**Hand-over after the customer visit: PEM electrolyser stack**

The customer builds bench hydrogen generators for laboratories that no longer want gas cylinders. They need the stack at its heart: a pack of membrane cells that splits deionised water with direct current. They take 1,000 a year.

**Output and supply**
- At least 3 L/min of dry hydrogen (0 °C, 1 atm).
- Their power supply gives up to 50 A and 22 V DC.
- Hydrogen is held at up to 3 bar by their regulator. The water side may be at atmospheric pressure at the same time.
- Their pump sends 1 L/min of deionised water, at up to 1 bar and 5 to 60 °C. There is no other cooling, and the water may warm by 5 K at most.

**Fit**
- Room, without cables and tubes but with transit closures: 130 mm wide, 160 mm high, 120 mm deep. Mass under 4 kg.
- It stands on a steel shelf. M4 screws come up through slots that run front to back, in two rows 68 mm apart.
- Two cables come from above with M6 lugs (DIN 46235).
- Three 8 mm plastic tubes push in, all at the back. The fitter must be able to aim them.

**Safety and service**
- Live parts keep 3 mm from the shelf, and 0.5 mm of insulation or gap from any other outside metal. The cabinet guards the connections against touch.
- Hydrogen and oxygen must never share a passage.
- Worn cells are renewed in the customer's workshop, so the stack must open and close again.

**Cost**
Works cost should stay under €700, membranes included.

**Who makes it**
We are a mid-sized process-equipment firm with machining, sheet-metal, welding, moulding and assembly shops. Outside suppliers do castings, extrusions, coatings, springs, rubber goods, electrochemical materials and catalogue fittings.

## Design

## How many cells the supply allows

One cell makes 0.00697 L/min of hydrogen per ampere (60 s × 22.41 L / (2 × 96,485 C)). I plan on 2.0 V a cell below 1 A/cm².

| Cells in series | Current for 3 L/min | Voltage | Verdict |
|---|---|---|---|
| 9 | 47.8 A | 18 V | 4% of current left |
| **10** | 43.0 A | 20 V | room on both sides |
| 11 | 39.1 A | 22 V | no voltage left for ageing |

Ten cells, rated at 45 A, give 3.14 L/min. An active square of 71.6 mm is 51 cm², so the density is 0.88 A/cm², and 0.98 at 50 A.

Heat is (2.0 − 1.48 V) × 10 × 45 A = 234 W. One litre of water a minute warms by 3.4 K, so the feed water cools the stack without cooling plates or fins at that load. At 50 A and 22 V it would warm by 5.2 K, which is over the limit.

## Getting water to the catalyst cheaply

| Choice | Option | Why it wins or loses |
|---|---|---|
| Flow field | grooves milled in titanium plates | 20 grooved faces a stack; too dear for €700 |
| | **flat plates, bought mesh in moulded frames** | blanked plates and moulded frames do the work |
| End plates | live, with the cables on them | they are screwed to a steel shelf |
| | **insulated, with separate terminal plates** | two more plates and two sheets, but dead outside metal |
| Closing | bonded pack | cells can't be renewed |
| | **bolts and springs** | opens from the rear |

Each cell is a cathode frame, a membrane and an anode frame, with a flat bipolar plate before the next cell. The pitch is 2 × 2.1 + 0.2 + 0.5 = 4.9 mm.

Three aligned slots, 14 × 5 mm, form the manifolds. Water enters low and oxygen leaves high, diagonally across, so bubbles rise with the flow. Hydrogen has its own slot. All tubes connect at the back, so the front terminal plate is blind and closes the manifolds.

## Keeping hydrogen out of the oxygen

An anode frame opens only to water and oxygen, a cathode frame only to hydrogen. Each opening is four channels of 2.2 × 0.75 mm, 6.6 mm² in all. They lie on the plate side. On the membrane side the seal runs unbroken, carried across the channels by 0.8 mm of frame (2.1 − 0.75 − 0.55).

The silicone bead is 1.1 × 0.75 mm in a groove of 1.8 × 0.55 mm. Closed, it is squeezed 27% and fills 83% of the groove, so the frames can meet.

At 3 bar the hydrogen pushes the membrane toward the anode, where a sintered titanium sheet backs it. That sheet is 73.6 mm square and the felt opposite is 71.6 mm, so their cut edges never face each other across the film.

A peg on each frame passes the next sheet into a hole beyond; the last one ends in the anode terminal. A turned or misplaced frame, membrane or plate stands on a peg and shows.

## Even pressure from eight bolts

The cells need about 1.5 MPa for good contact: 1.5 × 71.6² = 7.7 kN. A rigid frame sets the squeeze, and a carbon felt pressed from 1.5 to 1.0 mm takes up tolerances and the end plates' bow. Ten felts give 5 mm in all.

Hydrogen at 3 bar acts on about 6,250 mm² and lifts 1.9 kN. Eight M8 bolts at 46 mm pitch carry 1.8 kN each, 14.4 kN together. I estimate 0.8 kN in the beads, so the frames keep 5.9 kN, or 4.0 kN under gas.

With plain nuts, a bolt would stretch only about 0.02 mm (1,800 × 75 / (36.6 × 206,000)). Ten membranes lose 0.2 mm when they dry, which could unload the frames. Three disc springs in series under each nut are pressed 1.11 mm and follow that movement.

The end plates are 8 mm thick. If the whole clamp force pressed on the cell area alone, the rear plate would see about 125 MPa across its ports (114 N m on 907 mm³), below the roughly 205 MPa yield of 316 stainless. Plates of 12 mm would add 0.84 kg and break the 4 kg limit. Aluminium is lighter, but water touches the rear plate beyond the stud ends, and aluminium would foul it with ions.

## Keeping 20 V inside

A 0.8 mm silicone sheet parts each terminal plate from its end plate and stands 0.5 mm beyond it at the sides. The terminal's lower edge is trimmed to sit 3.5 mm above the shelf. PTFE sleeves with 0.75 mm walls cover the bolts from inside the front plate to inside the washers. They also locate the layers.

The terminal tabs are 18 × 1.5 mm and stand 35 mm apart, so the lugs can't meet. At 50 A they carry 1.9 A/mm², and at most 2.9 beside the lug hole. Copper would conduct better, but these plates touch the water.

## What each piece is made from

| Piece | Material | Process | What the process asks |
|---|---|---|---|
| End plates | stainless 316 | milled, drilled, tapped | stock drills, a jig for the edge holes |
| Terminal plates | titanium grade 2 | laser cut, tumbled | one thickness, round corners |
| Bipolar plates | titanium grade 2 | blanked in a die | webs over twice the thickness |
| Frames | PPSU | injection moulded | no undercut, thickness within 0.04 mm |
| Seals | silicone | moulded onto the frames | tie holes, room to bulge |
| Insulators | silicone | steel-rule die | even thickness, wide webs |
| Sleeves | PTFE | sawn from tube | square ends |

At 10,000 of each frame a year, moulds pay; milled frames would not fit the cost. On the plates, platinum goes only on the square that an anode mesh touches, because bare titanium grows a poorly conducting oxide there. The model doesn't show this coating yet.

**Bought:** coated membranes, meshes, sintered sheets, felts, O-rings, bolts, washers, springs, nuts, plugs, and swivelling push-in elbows for 8 mm tube with G1/8 studs. The elbows swing 2.3 mm clear of the bolt ends.

## Building from the front plate up

1. Push the bolts through the front plate; add sleeves, blind insulator and cathode terminal.
2. For each cell lay cathode frame, mesh, felt, wet membrane, anode frame, sintered sheet, mesh and plate. The anode terminal ends the last cell.
3. Add the ported insulator and O-rings, then the rear plate with its elbows.
4. The loose pack is 8 mm longer and the nuts can't start, so a press closes it. The sleeves already guide the rear plate.
5. Fit springs and washers. With the pack closed and the springs still free, each sleeve should end 1.8 mm below the washer's face; setting the springs takes 1.11 mm of that. Trim any sleeve that ends less than 1.5 mm below, so that the nut can't press on it. Fit the nuts and tighten crosswise until each spring set is 4.6 mm high. Test, then plug.

## Check against the brief

| Target | Verdict |
|---|---|
| 3 L/min within 50 A | met by calculation: 3.14 at 45 A; gas lost through the membranes to be measured |
| 22 V | 20 V expected; to be tested, also at 5 °C, where the membranes conduct worst |
| 3 bar hydrogen, 1 bar water | clamp is 7.6 times the gas force; leaks to be tested |
| 1 L/min, 5 K rise | met at 45 A: 3.4 K at 20 V, 4.6 K if ageing brings it to 22 V; missed by 0.2 K at 50 A and 22 V, so before release the customer must agree to hold the supply to 47 A, where 22 V gives 338 W and 4.9 K; pressure drop to be tested |
| 5 to 60 °C | to be tested |
| 130 × 160 × 120 mm | met: 118 × 141 × 107, plugs upright |
| Under 4 kg | met: 3.25 kg, of which the end plates are 1.66 |
| 3 mm to shelf | met: 3.5 mm, and 3.1 mm if the terminal and its sleeves drop by all their play |
| 0.5 mm insulation or gap | met: 0.75 mm at the bolts; 2 mm of deionised water inside the ports |
| Separate gases | met in layout; each stack is leak tested; some hydrogen seeps through the membranes, so its share in the oxygen must be measured at 3 bar and the lowest current before release |
| Shelf, lugs, tubes | met: M4 at 68 mm, M6 holes, three swivelling 8 mm sockets at the back |
| Reopens for new cells | opens with spanners, but closing needs a press for about 8.5 kN (felts and beads); open until the customer confirms that the workshop has one |
| €700 | not costed; flat plates, bought mesh and moulded frames serve it, but quotes and shop hours, platinum included, must be added up before release |

Weak spots that stay open:
- The cell pressure rests on an assumed felt curve. Pressure film in the first stack must prove it.
- After 0.27 mm of drying and settling the springs hold about 11 kN, against 10.4 kN for felts, beads and gas. That is too close for estimated forces, so spring height must be checked after start-up and the nuts reset to 4.6 mm.
- The coater's thinnest masked layer is 1 µm, which costs 1.2 g of platinum a stack; the meshes manage with 0.2 µm.
- The 5 K rise stays missed at 50 A and 22 V until the customer agrees to the 47 A supply limit, which the model doesn't have.

design.py (build123d, millimetres) builds the pieces and their assembly, and ends with product, the parts list, where each made piece names the folder of its shop programs. Its other words: bodies: what moves as one, the first standing still; joins: how the copies of a body hold; joints: a tree, each at 0 in the pose drawn; after: joints that move first; holds_by: the pair that keeps a setting, or hand, or load; stops: copies that meet at the end of a range; order: each copy with the way it comes from, and how far; show: about six seconds of the product at work; comes_out: pulls right out; part_of: the larger machine; yearly: how many are made in a year; spec: the ratings, loads, sizes and flows of such a product; tools: tool points with their payload; tolerances: datums, sizes and fits that matter, by piece.

FILE: design.py
"""PEM water electrolyzer stack: ten cells of 51 cm2 give 3.1 L/min of hydrogen at 45 A and 20 V."""
from math import copysign

from build123d import *


# Square outlines: side and corner radius
PLATE, PLATE_R = 118, 13
TERMINAL, TERMINAL_R = 117, 12.5
TERMINAL_TRIM = 3  # off the lower edge, which keeps the live plates 3.5 above the shelf
BIPOLAR, BIPOLAR_R = 110, 12
FRAME, FRAME_R = 108, 11
MEMBRANE, MEMBRANE_R = 107, 10.5
CATHODE_WINDOW, ANODE_WINDOW, WINDOW_R = 72, 74, 1.5  # stepped: the sinter backs the membrane beyond the cathode's edge
PLAY = 0.2  # round what lies in a window

# Layers. Of the springs' 14.5 kN the felt takes 7.7 (1.5 MPa on the cells), the seals 0.8 and the frames the rest; 3 bar lifts 1.9
CELLS = 10
PLATE_T, PLATE_CHAMFER = 8, 0.6
TERMINAL_T, BIPOLAR_T = 1.5, 0.5
INSULATOR_T = 0.8  # insulates only, and is too wide to give under the clamp
MEMBRANE_T, POROUS_T, MESH_T = 0.2, 1, 1.1  # the membrane is fitted wet and swollen
FELT_T = 1.5  # free; pressed to POROUS_T, it takes up the layers' tolerances and the end plates' bow
FRAME_T = MESH_T + POROUS_T  # the frames stop the squeeze of felts and seals
CELL_PITCH = 2 * FRAME_T + MEMBRANE_T + BIPOLAR_T

# Tabs, from the middle of the plate
TAB_X, TAB_W, TAB_TOP, TAB_R, TAB_ROOT_R = 26.5, 18, 75, 3, 1.5
LUG_Y, LUG_HOLE = 69.5, 6.4  # M6 cable lug, DIN 46235
LUG_RING, LUG_RING_W, LUG_RING_DEPTH = 10, 0.2, 0.3

# Clamping
BOLT_PITCH, BOLT_D, BOLT_L, BOLT_HOLE = 46, 8, 85, 8.4  # ISO 4017 M8
HEX_AF, HEAD_H = 13, 5.3
NUT_H, FLANGE_D, FLANGE_T = 8, 17.9, 1.2  # DIN 6923 M8
WASHER_D, WASHER_BORE, WASHER_T = 20, 10.5, 2  # ISO 7089 M10, which passes over the sleeve
DISC_D, DISC_BORE, DISC_T, DISC_CONE = 23, 10.2, 1.25, 0.65  # free, DIN 2093
DISCS, DISC_TRAVEL = 3, 0.37  # in series and set by their height: 1.8 kN a bolt at 1.1 of their 1.95 of travel
DISC_H = DISC_T + DISC_CONE - DISC_TRAVEL
SLEEVE_D, SLEEVE_WALL, SLEEVE_L = 10, 0.75, 70  # ends inside the washer, where it is seen before the nut goes on
SLEEVE_HOLE, SLEEVE_SEAT = 10.4, 3
FIXING_XS, FIXING_D, FIXING_L, FIXING_CORE, FIXING_DEPTH = (-34, 34), 4, 8, 3.3, 11  # M4, for screws through slots in the shelf

# Passages, from the middle of the plate
PORT_X, PORT_Y = 20.5, 44
OXYGEN, HYDROGEN = (-PORT_X, PORT_Y), (PORT_X, PORT_Y)
WATER = (PORT_X, -PORT_Y)  # diagonally across from the oxygen outlet
PORTS, ANODE_PORTS, CATHODE_PORTS = [OXYGEN, HYDROGEN, WATER], [OXYGEN, WATER], [HYDROGEN]
PORT_D, PORT_PITCH, PORT_BORE = 9.73, 0.907, 5.5  # ISO 228 G1/8
MANIFOLD_L, MANIFOLD_W = 14, 5
CHANNELS, CHANNEL_PITCH, CHANNEL_W, CHANNEL_DEPTH = 4, 3.3, 2.2, 0.75  # from a manifold to the window
STRANDS, STRAND_PITCH, STRAND_W = 25, 4, 1

# Seals
GROOVE_W, GROOVE_DEPTH, GROOVE_LAND = 1.8, 0.55, 1
BEAD_W, BEAD_H = 1.1, 0.75  # free, 50 Shore A; squeezed 27%, it fills 83% of its groove
LOOP, LOOP_R = ANODE_WINDOW + 2 * GROOVE_LAND + GROOVE_W, 3.5  # the beads' middle line round the window
BAY_H = 2 * PORT_Y - LOOP
BAY_L = BAY_H + MANIFOLD_L - MANIFOLD_W
TIE_D, TIE_GRID = 1, (LOOP, 20, 2, 4)  # the silicone runs through the frame here and ties its two beads together
ORING_BORE, ORING_CORD, ORING_SEAT, ORING_SEAT_DEPTH = 11, 2.5, 16.5, 1.2  # seat and insulator leave 20% of squeeze

# Each frame's peg passes the next sheet into the next frame, so that the layers fit one way and in one order only
CATHODE_PEG, ANODE_PEG = (-BOLT_PITCH, 18), (-BOLT_PITCH, 28)
PEG_D, PEG_H, PEG_DRAFT, PEG_HOLE = 3, 1.4, 5, 4

# Push-in elbows for 8 mm tube (ISO 14743) and their plugs
TUBE_D, TUBE_DEPTH = 8, 16
STUD_L, STUD_AF, STUD_H, SPIGOT_D, SPIGOT_L = 6, 13, 17.5, 8, 3.5
ELBOW_D, ELBOW_AXIS, ELBOW_L = 14.5, 25.5, 15  # swings 2.3 clear of the bolt ends
GUIDE_D, GUIDE_H = 13.5, 1.8
COLLAR_H, COLLAR_TRAVEL, COLLET_D, COLLET_L = 2, 0.8, 10, 6
REACH = ELBOW_L + GUIDE_H + COLLAR_TRAVEL + COLLAR_H
PLUG_OUT, PLUG_SHOULDER, PLUG_NECK_D, PLUG_HEAD_D, PLUG_HEAD_H = 18.5, 1, 4, 8.8, 4
PLUG_PULL = 1.5 * TUBE_DEPTH

# Front face of each layer along y
FRONT_TERMINAL_Y = PLATE_T + INSULATOR_T
CATHODE_YS = [FRONT_TERMINAL_Y + TERMINAL_T + n * CELL_PITCH for n in range(CELLS)]
ANODE_YS = [y + FRAME_T + MEMBRANE_T for y in CATHODE_YS]
REAR_TERMINAL_Y = ANODE_YS[-1] + FRAME_T
REAR_PLATE_Y = REAR_TERMINAL_Y + TERMINAL_T + INSULATOR_T
BACK_Y = REAR_PLATE_Y + PLATE_T
WASHER_Y = BACK_Y + DISCS * DISC_H
NUT_Y = WASHER_Y + WASHER_T
SLEEVE_Y = PLATE_T - SLEEVE_SEAT

MIDDLE = PLATE / 2
BOLTS = [(i * BOLT_PITCH, j * BOLT_PITCH) for i, j in ((-1, 1), (0, 1), (1, 1), (1, 0), (1, -1), (0, -1), (-1, -1), (-1, 0))]
UP, DOWN = (Align.CENTER, Align.CENTER, Align.MIN), (Align.CENTER, Align.CENTER, Align.MAX)


def end_plate(hole):
    with BuildPart() as plate:
        with BuildSketch():
            RectangleRounded(PLATE, PLATE, PLATE_R)
        extrude(amount=PLATE_T)
        chamfer(plate.edges().filter_by(Plane.XY), PLATE_CHAMFER)
        with Locations(*BOLTS):
            Hole(hole / 2)
        with Locations(Plane.XZ.offset(PLATE / 2)), Locations(*[(x, PLATE_T / 2) for x in FIXING_XS]):
            CounterBoreHole(FIXING_CORE / 2, FIXING_D / 2, FIXING_L, FIXING_DEPTH)
    return plate.part


def make_front_plate():
    with BuildPart() as plate:
        add(end_plate(BOLT_HOLE))
        with Locations(*BOLTS):  # seats for the sleeves
            Cylinder(SLEEVE_HOLE / 2, SLEEVE_SEAT, align=UP, mode=Mode.SUBTRACT)
    return plate.part


def make_rear_plate():
    with BuildPart() as plate:
        add(end_plate(SLEEVE_HOLE))
        with Locations((0, 0, PLATE_T)), Locations(*PORTS):  # tapped through, ISO 228 G1/8, with an O-ring seat inside
            CounterBoreHole(PORT_D / 2, ORING_SEAT / 2, ORING_SEAT_DEPTH)
    return plate.part


def layer_outline(side, radius, peg_hole=None):
    """The layers of the cells have the manifolds, and a hole for the peg of the frame before them."""
    with BuildSketch() as outline:
        RectangleRounded(side, side, radius)
        with Locations(*BOLTS):
            Circle(SLEEVE_HOLE / 2, mode=Mode.SUBTRACT)
        if peg_hole:
            with Locations(peg_hole):
                Circle(PEG_HOLE / 2, mode=Mode.SUBTRACT)
            with Locations(*PORTS):
                SlotOverall(MANIFOLD_L, MANIFOLD_W, mode=Mode.SUBTRACT)
    return outline.sketch


def ported(blind, bore):
    with BuildPart() as layer:
        add(blind)
        with Locations(*PORTS):
            Hole(bore / 2)
    return layer.part


def make_front_insulator():
    with BuildPart() as sheet:
        extrude(layer_outline(PLATE, PLATE_R), INSULATOR_T)
    return sheet.part


def make_rear_insulator():
    return ported(make_front_insulator(), ORING_SEAT)


def terminal(tab_x):
    with BuildPart() as plate:
        with BuildSketch() as outline:
            with Locations((0, TERMINAL_TRIM / 2)):
                RectangleRounded(TERMINAL, TERMINAL - TERMINAL_TRIM, TERMINAL_R)
            with Locations((tab_x, TERMINAL / 2)):
                Rectangle(TAB_W, TAB_TOP - TERMINAL / 2, align=(Align.CENTER, Align.MIN))
            roots = outline.vertices().group_by(Axis.Y)[-2].sort_by(Axis.X)[1:3]
            fillet(roots, TAB_ROOT_R)
            fillet(outline.vertices().group_by(Axis.Y)[-1], TAB_R)
        extrude(amount=TERMINAL_T)
        with Locations(*BOLTS):
            Hole(SLEEVE_HOLE / 2)
        with Locations((tab_x, LUG_Y)):
            Hole(LUG_HOLE / 2)
    return plate.part


def make_cathode_terminal():
    """Negative end; it closes the three manifolds."""
    with BuildPart() as plate:
        add(terminal(-TAB_X))
        with Locations((-TAB_X, LUG_Y, TERMINAL_T - LUG_RING_DEPTH)):
            add(ring(LUG_RING + LUG_RING_W, LUG_RING - LUG_RING_W, LUG_RING_DEPTH), mode=Mode.SUBTRACT)
    return plate.part


def make_anode_terminal():
    """Positive end."""
    with BuildPart() as plate:
        add(ported(terminal(TAB_X), PORT_BORE))
        with Locations(ANODE_PEG):
            Hole(PEG_HOLE / 2)
    return plate.part


def make_bipolar_plate():
    with BuildPart() as plate:
        extrude(layer_outline(BIPOLAR, BIPOLAR_R, ANODE_PEG), BIPOLAR_T)
    return plate.part


def make_membrane():
    """Catalyst covers the active square, iridium toward the rear; frames and seals pinch the bare rim."""
    with BuildPart() as film:
        extrude(layer_outline(MEMBRANE, MEMBRANE_R, CATHODE_PEG), MEMBRANE_T)
    return film.part


def bay(port):
    return port[0], copysign(LOOP / 2, port[1])


def seal_track(width, open_ports):
    """A loop round the window with a bay round each manifold; the bays of the open ports join the window's room."""
    with BuildSketch() as track:
        with Locations(*map(bay, PORTS)):
            RectangleRounded(BAY_L + width, 2 * BAY_H + width, LOOP_R + width / 2)
            RectangleRounded(BAY_L - width, 2 * BAY_H - width, LOOP_R - width / 2, mode=Mode.SUBTRACT)
        RectangleRounded(LOOP + width, LOOP + width, LOOP_R + width / 2)
        RectangleRounded(LOOP - width, LOOP - width, LOOP_R - width / 2, mode=Mode.SUBTRACT)
        for port in open_ports:
            with Locations(bay(port)):
                Rectangle(BAY_L - width, width, mode=Mode.SUBTRACT)
    return track.sketch


def frame_level(side, depth):
    """A plane below a frame's front face (side 1) or rear face (side -1)."""
    return Plane.XY.offset(FRAME_T / 2 + side * (FRAME_T / 2 - depth))


def tracks(width, height, open_ports, plate_side):
    """Rise from both groove floors; the track toward the membrane is closed all round."""
    with BuildPart() as pair:
        for side, ports in ((plate_side, open_ports), (-plate_side, [])):
            with BuildSketch(frame_level(side, GROOVE_DEPTH)):
                add(seal_track(width, ports))
            extrude(amount=side * height)
    return pair.part


def frame(window, open_ports, plate_side, peg, peg_hole):
    """The channels lie toward the plate; their roof carries the membrane and its seal across them."""
    with BuildPart() as body:
        with BuildSketch():
            add(layer_outline(FRAME, FRAME_R, peg_hole))
            RectangleRounded(window, window, WINDOW_R, mode=Mode.SUBTRACT)
            with GridLocations(*TIE_GRID):
                Circle(TIE_D / 2, mode=Mode.SUBTRACT)
        extrude(amount=FRAME_T)
        add(tracks(GROOVE_W, GROOVE_DEPTH, open_ports, plate_side), mode=Mode.SUBTRACT)
        with BuildSketch(frame_level(plate_side, CHANNEL_DEPTH)):
            with Locations(*map(bay, open_ports)), GridLocations(CHANNEL_PITCH, 0, CHANNELS, 1):
                Rectangle(CHANNEL_W, BAY_H)
        extrude(amount=plate_side * CHANNEL_DEPTH, mode=Mode.SUBTRACT)
        with BuildSketch(Location(peg)):
            Circle(PEG_D / 2)
        extrude(amount=-PEG_H, taper=PEG_DRAFT)
    return body.part


def seal(open_ports, plate_side):
    """Moulded onto its frame, with a bead in each groove."""
    with BuildPart() as beads:
        add(tracks(BEAD_W, BEAD_H, open_ports, plate_side))
        with Locations((0, 0, FRAME_T / 2)), GridLocations(*TIE_GRID):
            Cylinder(TIE_D / 2, FRAME_T)
    return beads.part


def make_cathode_frame():
    return frame(CATHODE_WINDOW, CATHODE_PORTS, plate_side=1, peg=CATHODE_PEG, peg_hole=ANODE_PEG)


def make_anode_frame():
    return frame(ANODE_WINDOW, ANODE_PORTS, plate_side=-1, peg=ANODE_PEG, peg_hole=CATHODE_PEG)


def make_cathode_seal():
    return seal(CATHODE_PORTS, plate_side=1)


def make_anode_seal():
    return seal(ANODE_PORTS, plate_side=-1)


def inlay_outline(window):
    with BuildSketch() as outline:
        RectangleRounded(window - 2 * PLAY, window - 2 * PLAY, WINDOW_R)
    return outline.sketch


def inlay(window, thickness):
    with BuildPart() as sheet:
        extrude(inlay_outline(window), thickness)
    return sheet.part


def mesh(window):
    # Expanded mesh, open along its plane; only the coarse core is drawn, without the two fine faces
    with BuildPart() as pack:
        for side in (1, -1):
            with BuildSketch(Plane.XY.offset(MESH_T / 2)):
                with Locations(Rot(Z=side * 45)), GridLocations(STRAND_PITCH, 0, STRANDS, 1):
                    Rectangle(STRAND_W, 2 * window)
                add(inlay_outline(window), mode=Mode.INTERSECT)
            extrude(amount=side * MESH_T / 2)
    return pack.part


def make_cathode_mesh():
    return mesh(CATHODE_WINDOW)


def make_anode_mesh():
    return mesh(ANODE_WINDOW)


def make_carbon_felt():
    return inlay(CATHODE_WINDOW, FELT_T)  # hydrogen passes through its pores, which are left undrawn


def make_porous_layer():
    return inlay(ANODE_WINDOW, POROUS_T)  # water and oxygen pass through its pores, which are left undrawn


def ring(outside, bore, length):
    with BuildPart() as tube:
        Cylinder(outside / 2, length, align=UP)
        Hole(bore / 2)
    return tube.part


def make_bolt_sleeve():
    """Insulates the bolt, pilots the rear plate while the pack is still loose, and centres the disc springs."""
    return ring(SLEEVE_D, SLEEVE_D - 2 * SLEEVE_WALL, SLEEVE_L)


def make_port_o_ring():
    with BuildPart() as o_ring:
        Torus((ORING_BORE + ORING_CORD) / 2, ORING_CORD / 2)
    return o_ring.part


def make_washer():
    return ring(WASHER_D, WASHER_BORE, WASHER_T)


def hexagon(flats, height):
    with BuildPart() as blank:
        Cylinder(0.6 * flats, height, align=UP)
        chamfer(blank.edges().sort_by(Axis.Z)[-1], 0.11 * flats)
        with BuildSketch():
            RegularPolygon(flats / 2, 6, major_radius=False)
        extrude(amount=height, mode=Mode.INTERSECT)
    return blank.part


def make_bolt():
    with BuildPart() as bolt:
        add(hexagon(HEX_AF, HEAD_H))
        Cylinder(BOLT_D / 2, BOLT_L, align=DOWN)
        chamfer(bolt.edges().sort_by(Axis.Z)[0], 0.6)
    return bolt.part


def make_nut():
    with BuildPart() as nut:
        add(hexagon(HEX_AF, NUT_H))
        Cylinder(FLANGE_D / 2, FLANGE_T, align=UP)
        with Locations((0, 0, FLANGE_T)):
            Cone(FLANGE_D / 2, BOLT_D / 2, 2 * FLANGE_T, align=UP)
        Hole(BOLT_D / 2)
    return nut.part


def make_disc_spring():
    """As fitted: the nut has pressed it down by DISC_TRAVEL."""
    with BuildPart() as disc:
        with BuildSketch(Plane.XZ):
            Polygon((DISC_D / 2, 0), (DISC_D / 2, DISC_T), (DISC_BORE / 2, DISC_H), (DISC_BORE / 2, DISC_H - DISC_T), align=None)
        revolve(axis=Axis.Z)
    return disc.part


# The elbow's seat is z = 0; the tube goes in from +x
SOCKET = Plane((0, 0, ELBOW_AXIS), x_dir=(0, 1, 0), z_dir=(1, 0, 0))


def make_elbow_stud():
    with BuildPart() as stud:
        add(hexagon(STUD_AF, STUD_H))
        Cylinder(PORT_D / 2, STUD_L, align=DOWN)
        chamfer(stud.edges().sort_by(Axis.Z)[0], 0.5)
        Cylinder(SPIGOT_D / 2, STUD_H + SPIGOT_L, align=UP)
        Hole(PORT_BORE / 2)
    return stud.part


def make_elbow_body():
    with BuildPart() as body:
        with Locations((0, 0, STUD_H)):
            Cylinder(STUD_AF / 2, ELBOW_AXIS - STUD_H, align=UP)
        with Locations(SOCKET.offset(ELBOW_L)):
            Cylinder(ELBOW_D / 2, ELBOW_L + ELBOW_D / 2 + 1, align=DOWN)
        ends = body.faces().filter_by(Axis.X)
        fillet(ends.edges(), 0.5)
        with Locations((0, 0, STUD_H)):
            Cylinder(SPIGOT_D / 2 + 0.05, SPIGOT_L + 0.1, align=UP, mode=Mode.SUBTRACT)
            Cylinder(PORT_BORE / 2, ELBOW_AXIS - STUD_H, align=UP, mode=Mode.SUBTRACT)
        with Locations(SOCKET.offset(REACH)):
            Cylinder(TUBE_D / 2 - 1, REACH + TUBE_D / 2, align=DOWN, mode=Mode.SUBTRACT)
            Cylinder(TUBE_D / 2 + 0.05, TUBE_DEPTH, align=DOWN, mode=Mode.SUBTRACT)
            Cylinder(COLLET_D / 2 + 0.05, COLLAR_H + COLLET_L + 1, align=DOWN, mode=Mode.SUBTRACT)
    return body.part


def make_elbow_guide():
    return ring(GUIDE_D, COLLET_D + 0.1, GUIDE_H)


def make_elbow_collar():
    with BuildPart() as collar:
        with Locations(SOCKET.offset(REACH)):
            Cylinder(ELBOW_D / 2, COLLAR_H, align=DOWN)
            fillet(collar.edges().filter_by(GeomType.CIRCLE), 0.6)
            Cylinder(COLLET_D / 2, COLLAR_H + COLLET_L, align=DOWN)
            Hole(TUBE_D / 2 + 0.05)
    return collar.part


def make_plug():
    with BuildPart() as plug:
        with Locations((0, 0, PLUG_OUT)):
            Cylinder(PLUG_HEAD_D / 2, PLUG_HEAD_H, align=DOWN)
            fillet(plug.edges().filter_by(Plane.XY), 0.8)
            Cylinder(PLUG_NECK_D / 2, PLUG_OUT, align=DOWN)
        with Locations((0, 0, -TUBE_DEPTH)):
            Cylinder(TUBE_D / 2, TUBE_DEPTH + PLUG_SHOULDER, align=UP)
        fillet(plug.edges().filter_by(Plane.XY).group_by(SortBy.RADIUS)[0], 1)
        chamfer(plug.edges().sort_by(Axis.Z)[0], 0.5)
    return plug.part


def layer(y, room, thickness=None, at=(0, 0)):
    """Centres an upright layer in the room behind y; a soft one is drawn at its free thickness."""
    return Location((at[0], y + (room + (thickness or room)) / 2, MIDDLE + at[1]), (90, 0, 0))


def behind(y, at=(0, 0)):
    """Stands a piece on the plane y, pointing to the rear."""
    return Location((at[0], y, MIDDLE + at[1]), (-90, 0, 0))


LINES = ["oxygen", "hydrogen", "water"]
SEATS = {line: Plane((x, BACK_Y, MIDDLE + z), x_dir=(0, 0, 1), z_dir=(0, 1, 0)) for line, (x, z) in zip(LINES, PORTS)}
SWIVEL = {"oxygen": [-248, 55], "hydrogen": [-55, 248], "water": [-106, 106]}  # the elbows have no stops; here until a plug meets the next elbow or the shelf

if __name__ == "__main__":
    bipolar, membrane, felt, porous = make_bipolar_plate(), make_membrane(), make_carbon_felt(), make_porous_layer()
    cathode_frame, cathode_seal, cathode_mesh = make_cathode_frame(), make_cathode_seal(), make_cathode_mesh()
    anode_frame, anode_seal, anode_mesh = make_anode_frame(), make_anode_seal(), make_anode_mesh()
    bolt, sleeve, washer, disc, nut = make_bolt(), make_bolt_sleeve(), make_washer(), make_disc_spring(), make_nut()
    stud, body, guide, collar = make_elbow_stud(), make_elbow_body(), make_elbow_guide(), make_elbow_collar()
    o_ring, plug = make_port_o_ring(), make_plug()
    elbows = [seat.location for seat in SEATS.values()]
    assembly = Compound(children=[
        layer(0, PLATE_T) * make_front_plate(),  # Front plate-1
        layer(PLATE_T, INSULATOR_T) * make_front_insulator(),  # Front insulator-1
        layer(FRONT_TERMINAL_Y, TERMINAL_T) * make_cathode_terminal(),  # Cathode terminal-1
        *[layer(y, FRAME_T) * cathode_frame for y in CATHODE_YS],  # Cathode frame
        *[layer(y, FRAME_T) * cathode_seal for y in CATHODE_YS],  # Cathode seal
        *[layer(y, MESH_T) * cathode_mesh for y in CATHODE_YS],  # Cathode mesh
        *[layer(y + MESH_T, POROUS_T, FELT_T) * felt for y in CATHODE_YS],  # Carbon felt
        *[layer(y + FRAME_T, MEMBRANE_T) * membrane for y in CATHODE_YS],  # Membrane
        *[layer(y, FRAME_T) * anode_frame for y in ANODE_YS],  # Anode frame
        *[layer(y, FRAME_T) * anode_seal for y in ANODE_YS],  # Anode seal
        *[layer(y, POROUS_T) * porous for y in ANODE_YS],  # Porous layer
        *[layer(y + POROUS_T, MESH_T) * anode_mesh for y in ANODE_YS],  # Anode mesh
        *[layer(y + FRAME_T, BIPOLAR_T) * bipolar for y in ANODE_YS[:-1]],  # Bipolar plate
        layer(REAR_TERMINAL_Y, TERMINAL_T) * make_anode_terminal(),  # Anode terminal-1
        layer(REAR_TERMINAL_Y + TERMINAL_T, INSULATOR_T) * make_rear_insulator(),  # Rear insulator-1
        layer(REAR_PLATE_Y, PLATE_T) * make_rear_plate(),  # Rear plate-1
        *[layer(0, 0, at=at) * bolt for at in BOLTS],  # Bolt
        *[behind(SLEEVE_Y, at) * sleeve for at in BOLTS],  # Bolt sleeve
        *[(layer(BACK_Y + n * DISC_H, DISC_H, at=at) if n % 2 else behind(BACK_Y + n * DISC_H, at)) * disc for n in range(DISCS) for at in BOLTS],  # Disc spring
        *[behind(WASHER_Y, at) * washer for at in BOLTS],  # Washer
        *[behind(NUT_Y, at) * nut for at in BOLTS],  # Nut
        *[behind(REAR_PLATE_Y + (ORING_SEAT_DEPTH - INSULATOR_T) / 2, at) * o_ring for at in PORTS],  # Port O-ring
        *[place * stud for place in elbows],  # Elbow stud
        *[place * body for place in elbows],  # Elbow body
        *[place * SOCKET.offset(ELBOW_L).location * guide for place in elbows],  # Elbow guide
        *[place * collar for place in elbows],  # Elbow collar
        *[place * SOCKET.offset(REACH).location * plug for place in elbows],  # Plug
    ])


STACKING = BOLT_L + 10


def put(piece, first=1, count=1, side=1):
    """A step of assembly along the bolts, from the rear unless side is -1."""
    return {"put": [f"{piece}-{first + n}" for n in range(count)], "from": [0, side, 0], "travel": STACKING}


def sealed_frame(side, n):
    group = f"sealed {side.lower()} frame {n}"
    return [{"group": group, "steps": [{"put": [f"{side} frame-{n}"]}, put(f"{side} seal", n)]},
            {"put": [f"@{group}"], "from": [0, 1, 0], "travel": STACKING}]


def cell_steps(n):
    return [*sealed_frame("Cathode", n), put("Cathode mesh", n), put("Carbon felt", n), put("Membrane", n),
            *sealed_frame("Anode", n), put("Porous layer", n), put("Anode mesh", n),
            put("Bipolar plate", n) if n < CELLS else put("Anode terminal")]


def in_socket(line, reach):
    return SEATS[line].from_local_coords((reach, 0, ELBOW_AXIS))


ELBOW = "push-in elbow G1/8 with an O-ring under the hexagon, 8 mm tube, long, swivelling, for pure water, with EPDM seals, 10 bar"
MESH = f"expanded titanium mesh pack, a coarse core between two fine faces, welded, rolled to {MESH_T} +0/-0.04"
CATHODE_CUT, ANODE_CUT = (f"cut to {window - 2 * PLAY:g} square" for window in (CATHODE_WINDOW, ANODE_WINDOW))
TITANIUM = {"material": "titanium grade 2", "finish": "titanium"}
STAINLESS = {"material": "stainless steel 316", "finish": "stainless steel"}
PPSU = {"material": "PPSU", "finish": "#7398b5 plastic"}
SILICONE = {"material": "silicone", "finish": "#7398b5 rubber"}
NUMBERED = list(enumerate(LINES, 1))

product = {
    "name": "PEM electrolyzer stack",
    "yearly": 1000,
    "part_of": "hydrogen generator",
    "pieces": {
        "Front plate": {"folder": "front_plate", **STAINLESS},
        "Rear plate": {"folder": "rear_plate", **STAINLESS},
        "Cathode terminal": {"folder": "cathode_terminal", **TITANIUM},
        "Anode terminal": {"folder": "anode_terminal", **TITANIUM},
        "Bipolar plate": {"folder": "bipolar_plate", **TITANIUM},
        "Front insulator": {"folder": "front_insulator", **SILICONE},
        "Rear insulator": {"folder": "rear_insulator", **SILICONE},
        "Cathode frame": {"folder": "cathode_frame", **PPSU},
        "Anode frame": {"folder": "anode_frame", **PPSU},
        "Cathode seal": {"folder": "cathode_seal", **SILICONE},
        "Anode seal": {"folder": "anode_seal", **SILICONE},
        "Bolt sleeve": {"folder": "bolt_sleeve", "material": "PTFE", "finish": "white plastic"},
        "Membrane": {"bought": "catalyst-coated PFSA membrane 0.18 mm, IrO2 and Pt on 72 x 72, cut to outline",
                     "material": "PFSA film", "finish": "dark grey plastic", "grams": 4.2},
        "Cathode mesh": {"bought": f"{MESH}, bare, {CATHODE_CUT}", **TITANIUM, "grams": 6.4},
        "Anode mesh": {"bought": f"{MESH}, platinised 0.2 um, {ANODE_CUT}", **TITANIUM, "grams": 6.7},
        "Porous layer": {"bought": f"sintered porous titanium sheet {POROUS_T} +0/-0.04, 40% open, 20 um pores, platinised 0.2 um, {ANODE_CUT}, deburred",
                         "material": "sintered porous titanium", "finish": "titanium", "grams": 14.6},
        "Carbon felt": {"bought": f"carbon felt gas diffusion layer, {FELT_T} free, {POROUS_T} +0.1/-0 at 1.5 MPa, {CATHODE_CUT}",
                        "material": "carbon felt", "finish": "black felt", "grams": 2.3},
        "Port O-ring": {"bought": f"ORING {ORING_BORE}x{ORING_CORD}", "material": "rubber EPDM", "finish": "black rubber"},
        "Bolt": {"bought": f"ISO4017 M8x{BOLT_L}", "finish": "zinc steel"},
        "Washer": {"bought": "ISO7089 M10", "finish": "zinc steel"},
        "Nut": {"bought": "flange nut M8, smooth, class 8, zinc plated, DIN 6923", "material": "steel, class 8", "finish": "zinc steel", "grams": 7.9,
                "threads": [{"male": False, "d": BOLT_D, "pitch": 1.25, "from": [0, 0, 0], "to": [0, 0, NUT_H]}]},
        "Disc spring": {"bought": "disc spring DIN 2093, 23 x 10.2 x 1.25, 1.9 high unloaded, 2310 N", "material": "spring steel 51CrV4",
                        "finish": "phosphated, dark grey", "grams": 3.3},
        "Elbow stud": {"bought": ELBOW, "material": "stainless steel 316", "finish": "stainless steel", "grams": 14,
                       "threads": [{"male": True, "d": PORT_D, "pitch": PORT_PITCH, "from": [0, 0, 0], "to": [0, 0, -STUD_L]}]},
        "Elbow body": {"bought": ELBOW, "material": "PP", "finish": "black plastic", "grams": 4},
        "Elbow guide": {"bought": ELBOW, "material": "stainless steel 304", "finish": "stainless steel", "grams": 1.2},
        "Elbow collar": {"bought": ELBOW, "material": "acetal (POM)", "finish": "#0a96e6 plastic", "grams": 0.6},
        "Plug": {"bought": "blanking plug for 8 mm push-in fittings", "material": "PP", "finish": "black plastic", "grams": 1.2},
    },
    "tolerances": {  # the frames' thickness sets the pressure on the cells
        f"{side} frame": {"datums": [[BOLT_PITCH, BOLT_PITCH / 2, 0]], "features": [{"at": [BOLT_PITCH, BOLT_PITCH / 2, FRAME_T], "place": 0.04}]}
        for side in ("Cathode", "Anode")},
    "bodies": {
        "stack": [],
        **{f"{line} elbow": [f"Elbow body-{n}", f"Elbow guide-{n}"] for n, line in NUMBERED},
        **{f"{line} collar": [f"Elbow collar-{n}"] for n, line in NUMBERED},
        **{f"{line} plug": [f"Plug-{n}"] for n, line in NUMBERED},
    },
    "joins": [[f"{side} seal-{n + 1}", f"{side} frame-{n + 1}", "overmould"] for side in ("Cathode", "Anode") for n in range(CELLS)],
    "joints": [
        # The elbow's own O-rings hold the swivel; its toothed ring grips the plug and returns the collar; undrawn
        *[{"name": f"{line} swivel", "type": "hinge", "on": "stack", "moves": f"{line} elbow", "at": SEATS[line].origin,
           "axis": [0, 1, 0], "range": SWIVEL[line], "holds_by": [f"Elbow stud-{n}", f"Elbow body-{n}"]} for n, line in NUMBERED],
        *[{"name": f"{line} release", "type": "slide", "on": f"{line} elbow", "moves": f"{line} collar",
           "at": in_socket(line, REACH), "axis": [0, 0, -1], "range": [0, COLLAR_TRAVEL]} for line in LINES],
        *[{"name": f"{line} unplug", "type": "slide", "on": f"{line} elbow", "moves": f"{line} plug",
           "at": in_socket(line, REACH), "axis": [0, 0, 1], "range": [0, PLUG_PULL],
           "after": {f"{line} release": COLLAR_TRAVEL}, "comes_out": True} for line in LINES],
    ],
    "stops": [
        *[{"joint": f"{line} release", "at": COLLAR_TRAVEL, "between": [f"Elbow collar-{n}", f"Elbow guide-{n}"]} for n, line in NUMBERED],
        *[{"joint": f"{line} unplug", "at": 0, "between": [f"Plug-{n}", f"Elbow body-{n}"]} for n, line in NUMBERED],
    ],
    "order": [
        {"put": ["Front plate-1"]}, put("Bolt", count=len(BOLTS), side=-1), put("Bolt sleeve", count=len(BOLTS)),
        put("Front insulator"), put("Cathode terminal"),
        *[step for n in range(1, CELLS + 1) for step in cell_steps(n)],
        put("Rear insulator"), put("Port O-ring", count=len(PORTS)),
        {"group": "rear end", "steps": [
            {"put": ["Rear plate-1"]},
            *[{"put": [f"Elbow {part}-{n}" for part in ("stud", "body", "guide", "collar")], "from": [0, 1, 0], "travel": 40} for n, _ in NUMBERED]]},
        # The loose pack is 8 longer, with the sleeves 5 into the rear plate; a press closes it while the springs and nuts go on
        {"put": ["@rear end"], "from": [0, 1, 0], "travel": STACKING},
        *[put("Disc spring", 1 + n * len(BOLTS), len(BOLTS)) for n in range(DISCS)],
        put("Washer", count=len(BOLTS)), put("Nut", count=len(BOLTS)),  # nuts and studs are screwed along these lines
        {"put": [f"Plug-{n}" for n, _ in NUMBERED], "from": [0, 0, 1], "travel": PLUG_PULL},
    ],
    "show": [
        {"move": {f"{line} release": COLLAR_TRAVEL for line in LINES}, "seconds": 0.6},
        {"move": {f"{line} unplug": PLUG_PULL for line in LINES}, "seconds": 1.5},
        {"move": {f"{line} unplug": 0 for line in LINES}, "seconds": 1.5},
        {"move": {f"{line} release": 0 for line in LINES}, "seconds": 0.4},
        {"move": {"oxygen swivel": -45, "hydrogen swivel": 45, "water swivel": 90}, "seconds": 1},
        {"move": {f"{line} swivel": 0 for line in LINES}, "seconds": 1},
    ],
    "spec": {
        "volts": 20, "amps": 45, "hz": 0, "ka": 0.06, "watts": 900, "watts_lost": 230, "cooling": "water", "celsius": [5, 60],  # DC; the generator limits and fuses it
        "size": [PLATE, None, 141], "grams": 3250,
        "mates": [["Cathode terminal-1", "lug M6", [-TAB_X, FRONT_TERMINAL_Y, MIDDLE + LUG_Y], [0, -1, 0]],
                  ["Anode terminal-1", "lug M6", [TAB_X, REAR_TERMINAL_Y, MIDDLE + LUG_Y], [0, -1, 0]],
                  ["Rear plate-1", "G1/8"]],
        "swap": {"pull": [0, 0, 1], "grip": "Front plate-1", "live": False, "tools": True},
        "flows": [{"of": "water", "bar": 1, "in": in_socket("water", 0), "out": in_socket("oxygen", 0)},
                  {"of": "hydrogen", "bar": 3, "in": [0, CATHODE_YS[0] + MESH_T / 4, MIDDLE + STRAND_PITCH / 2], "out": in_socket("hydrogen", 0)}],
    },
}
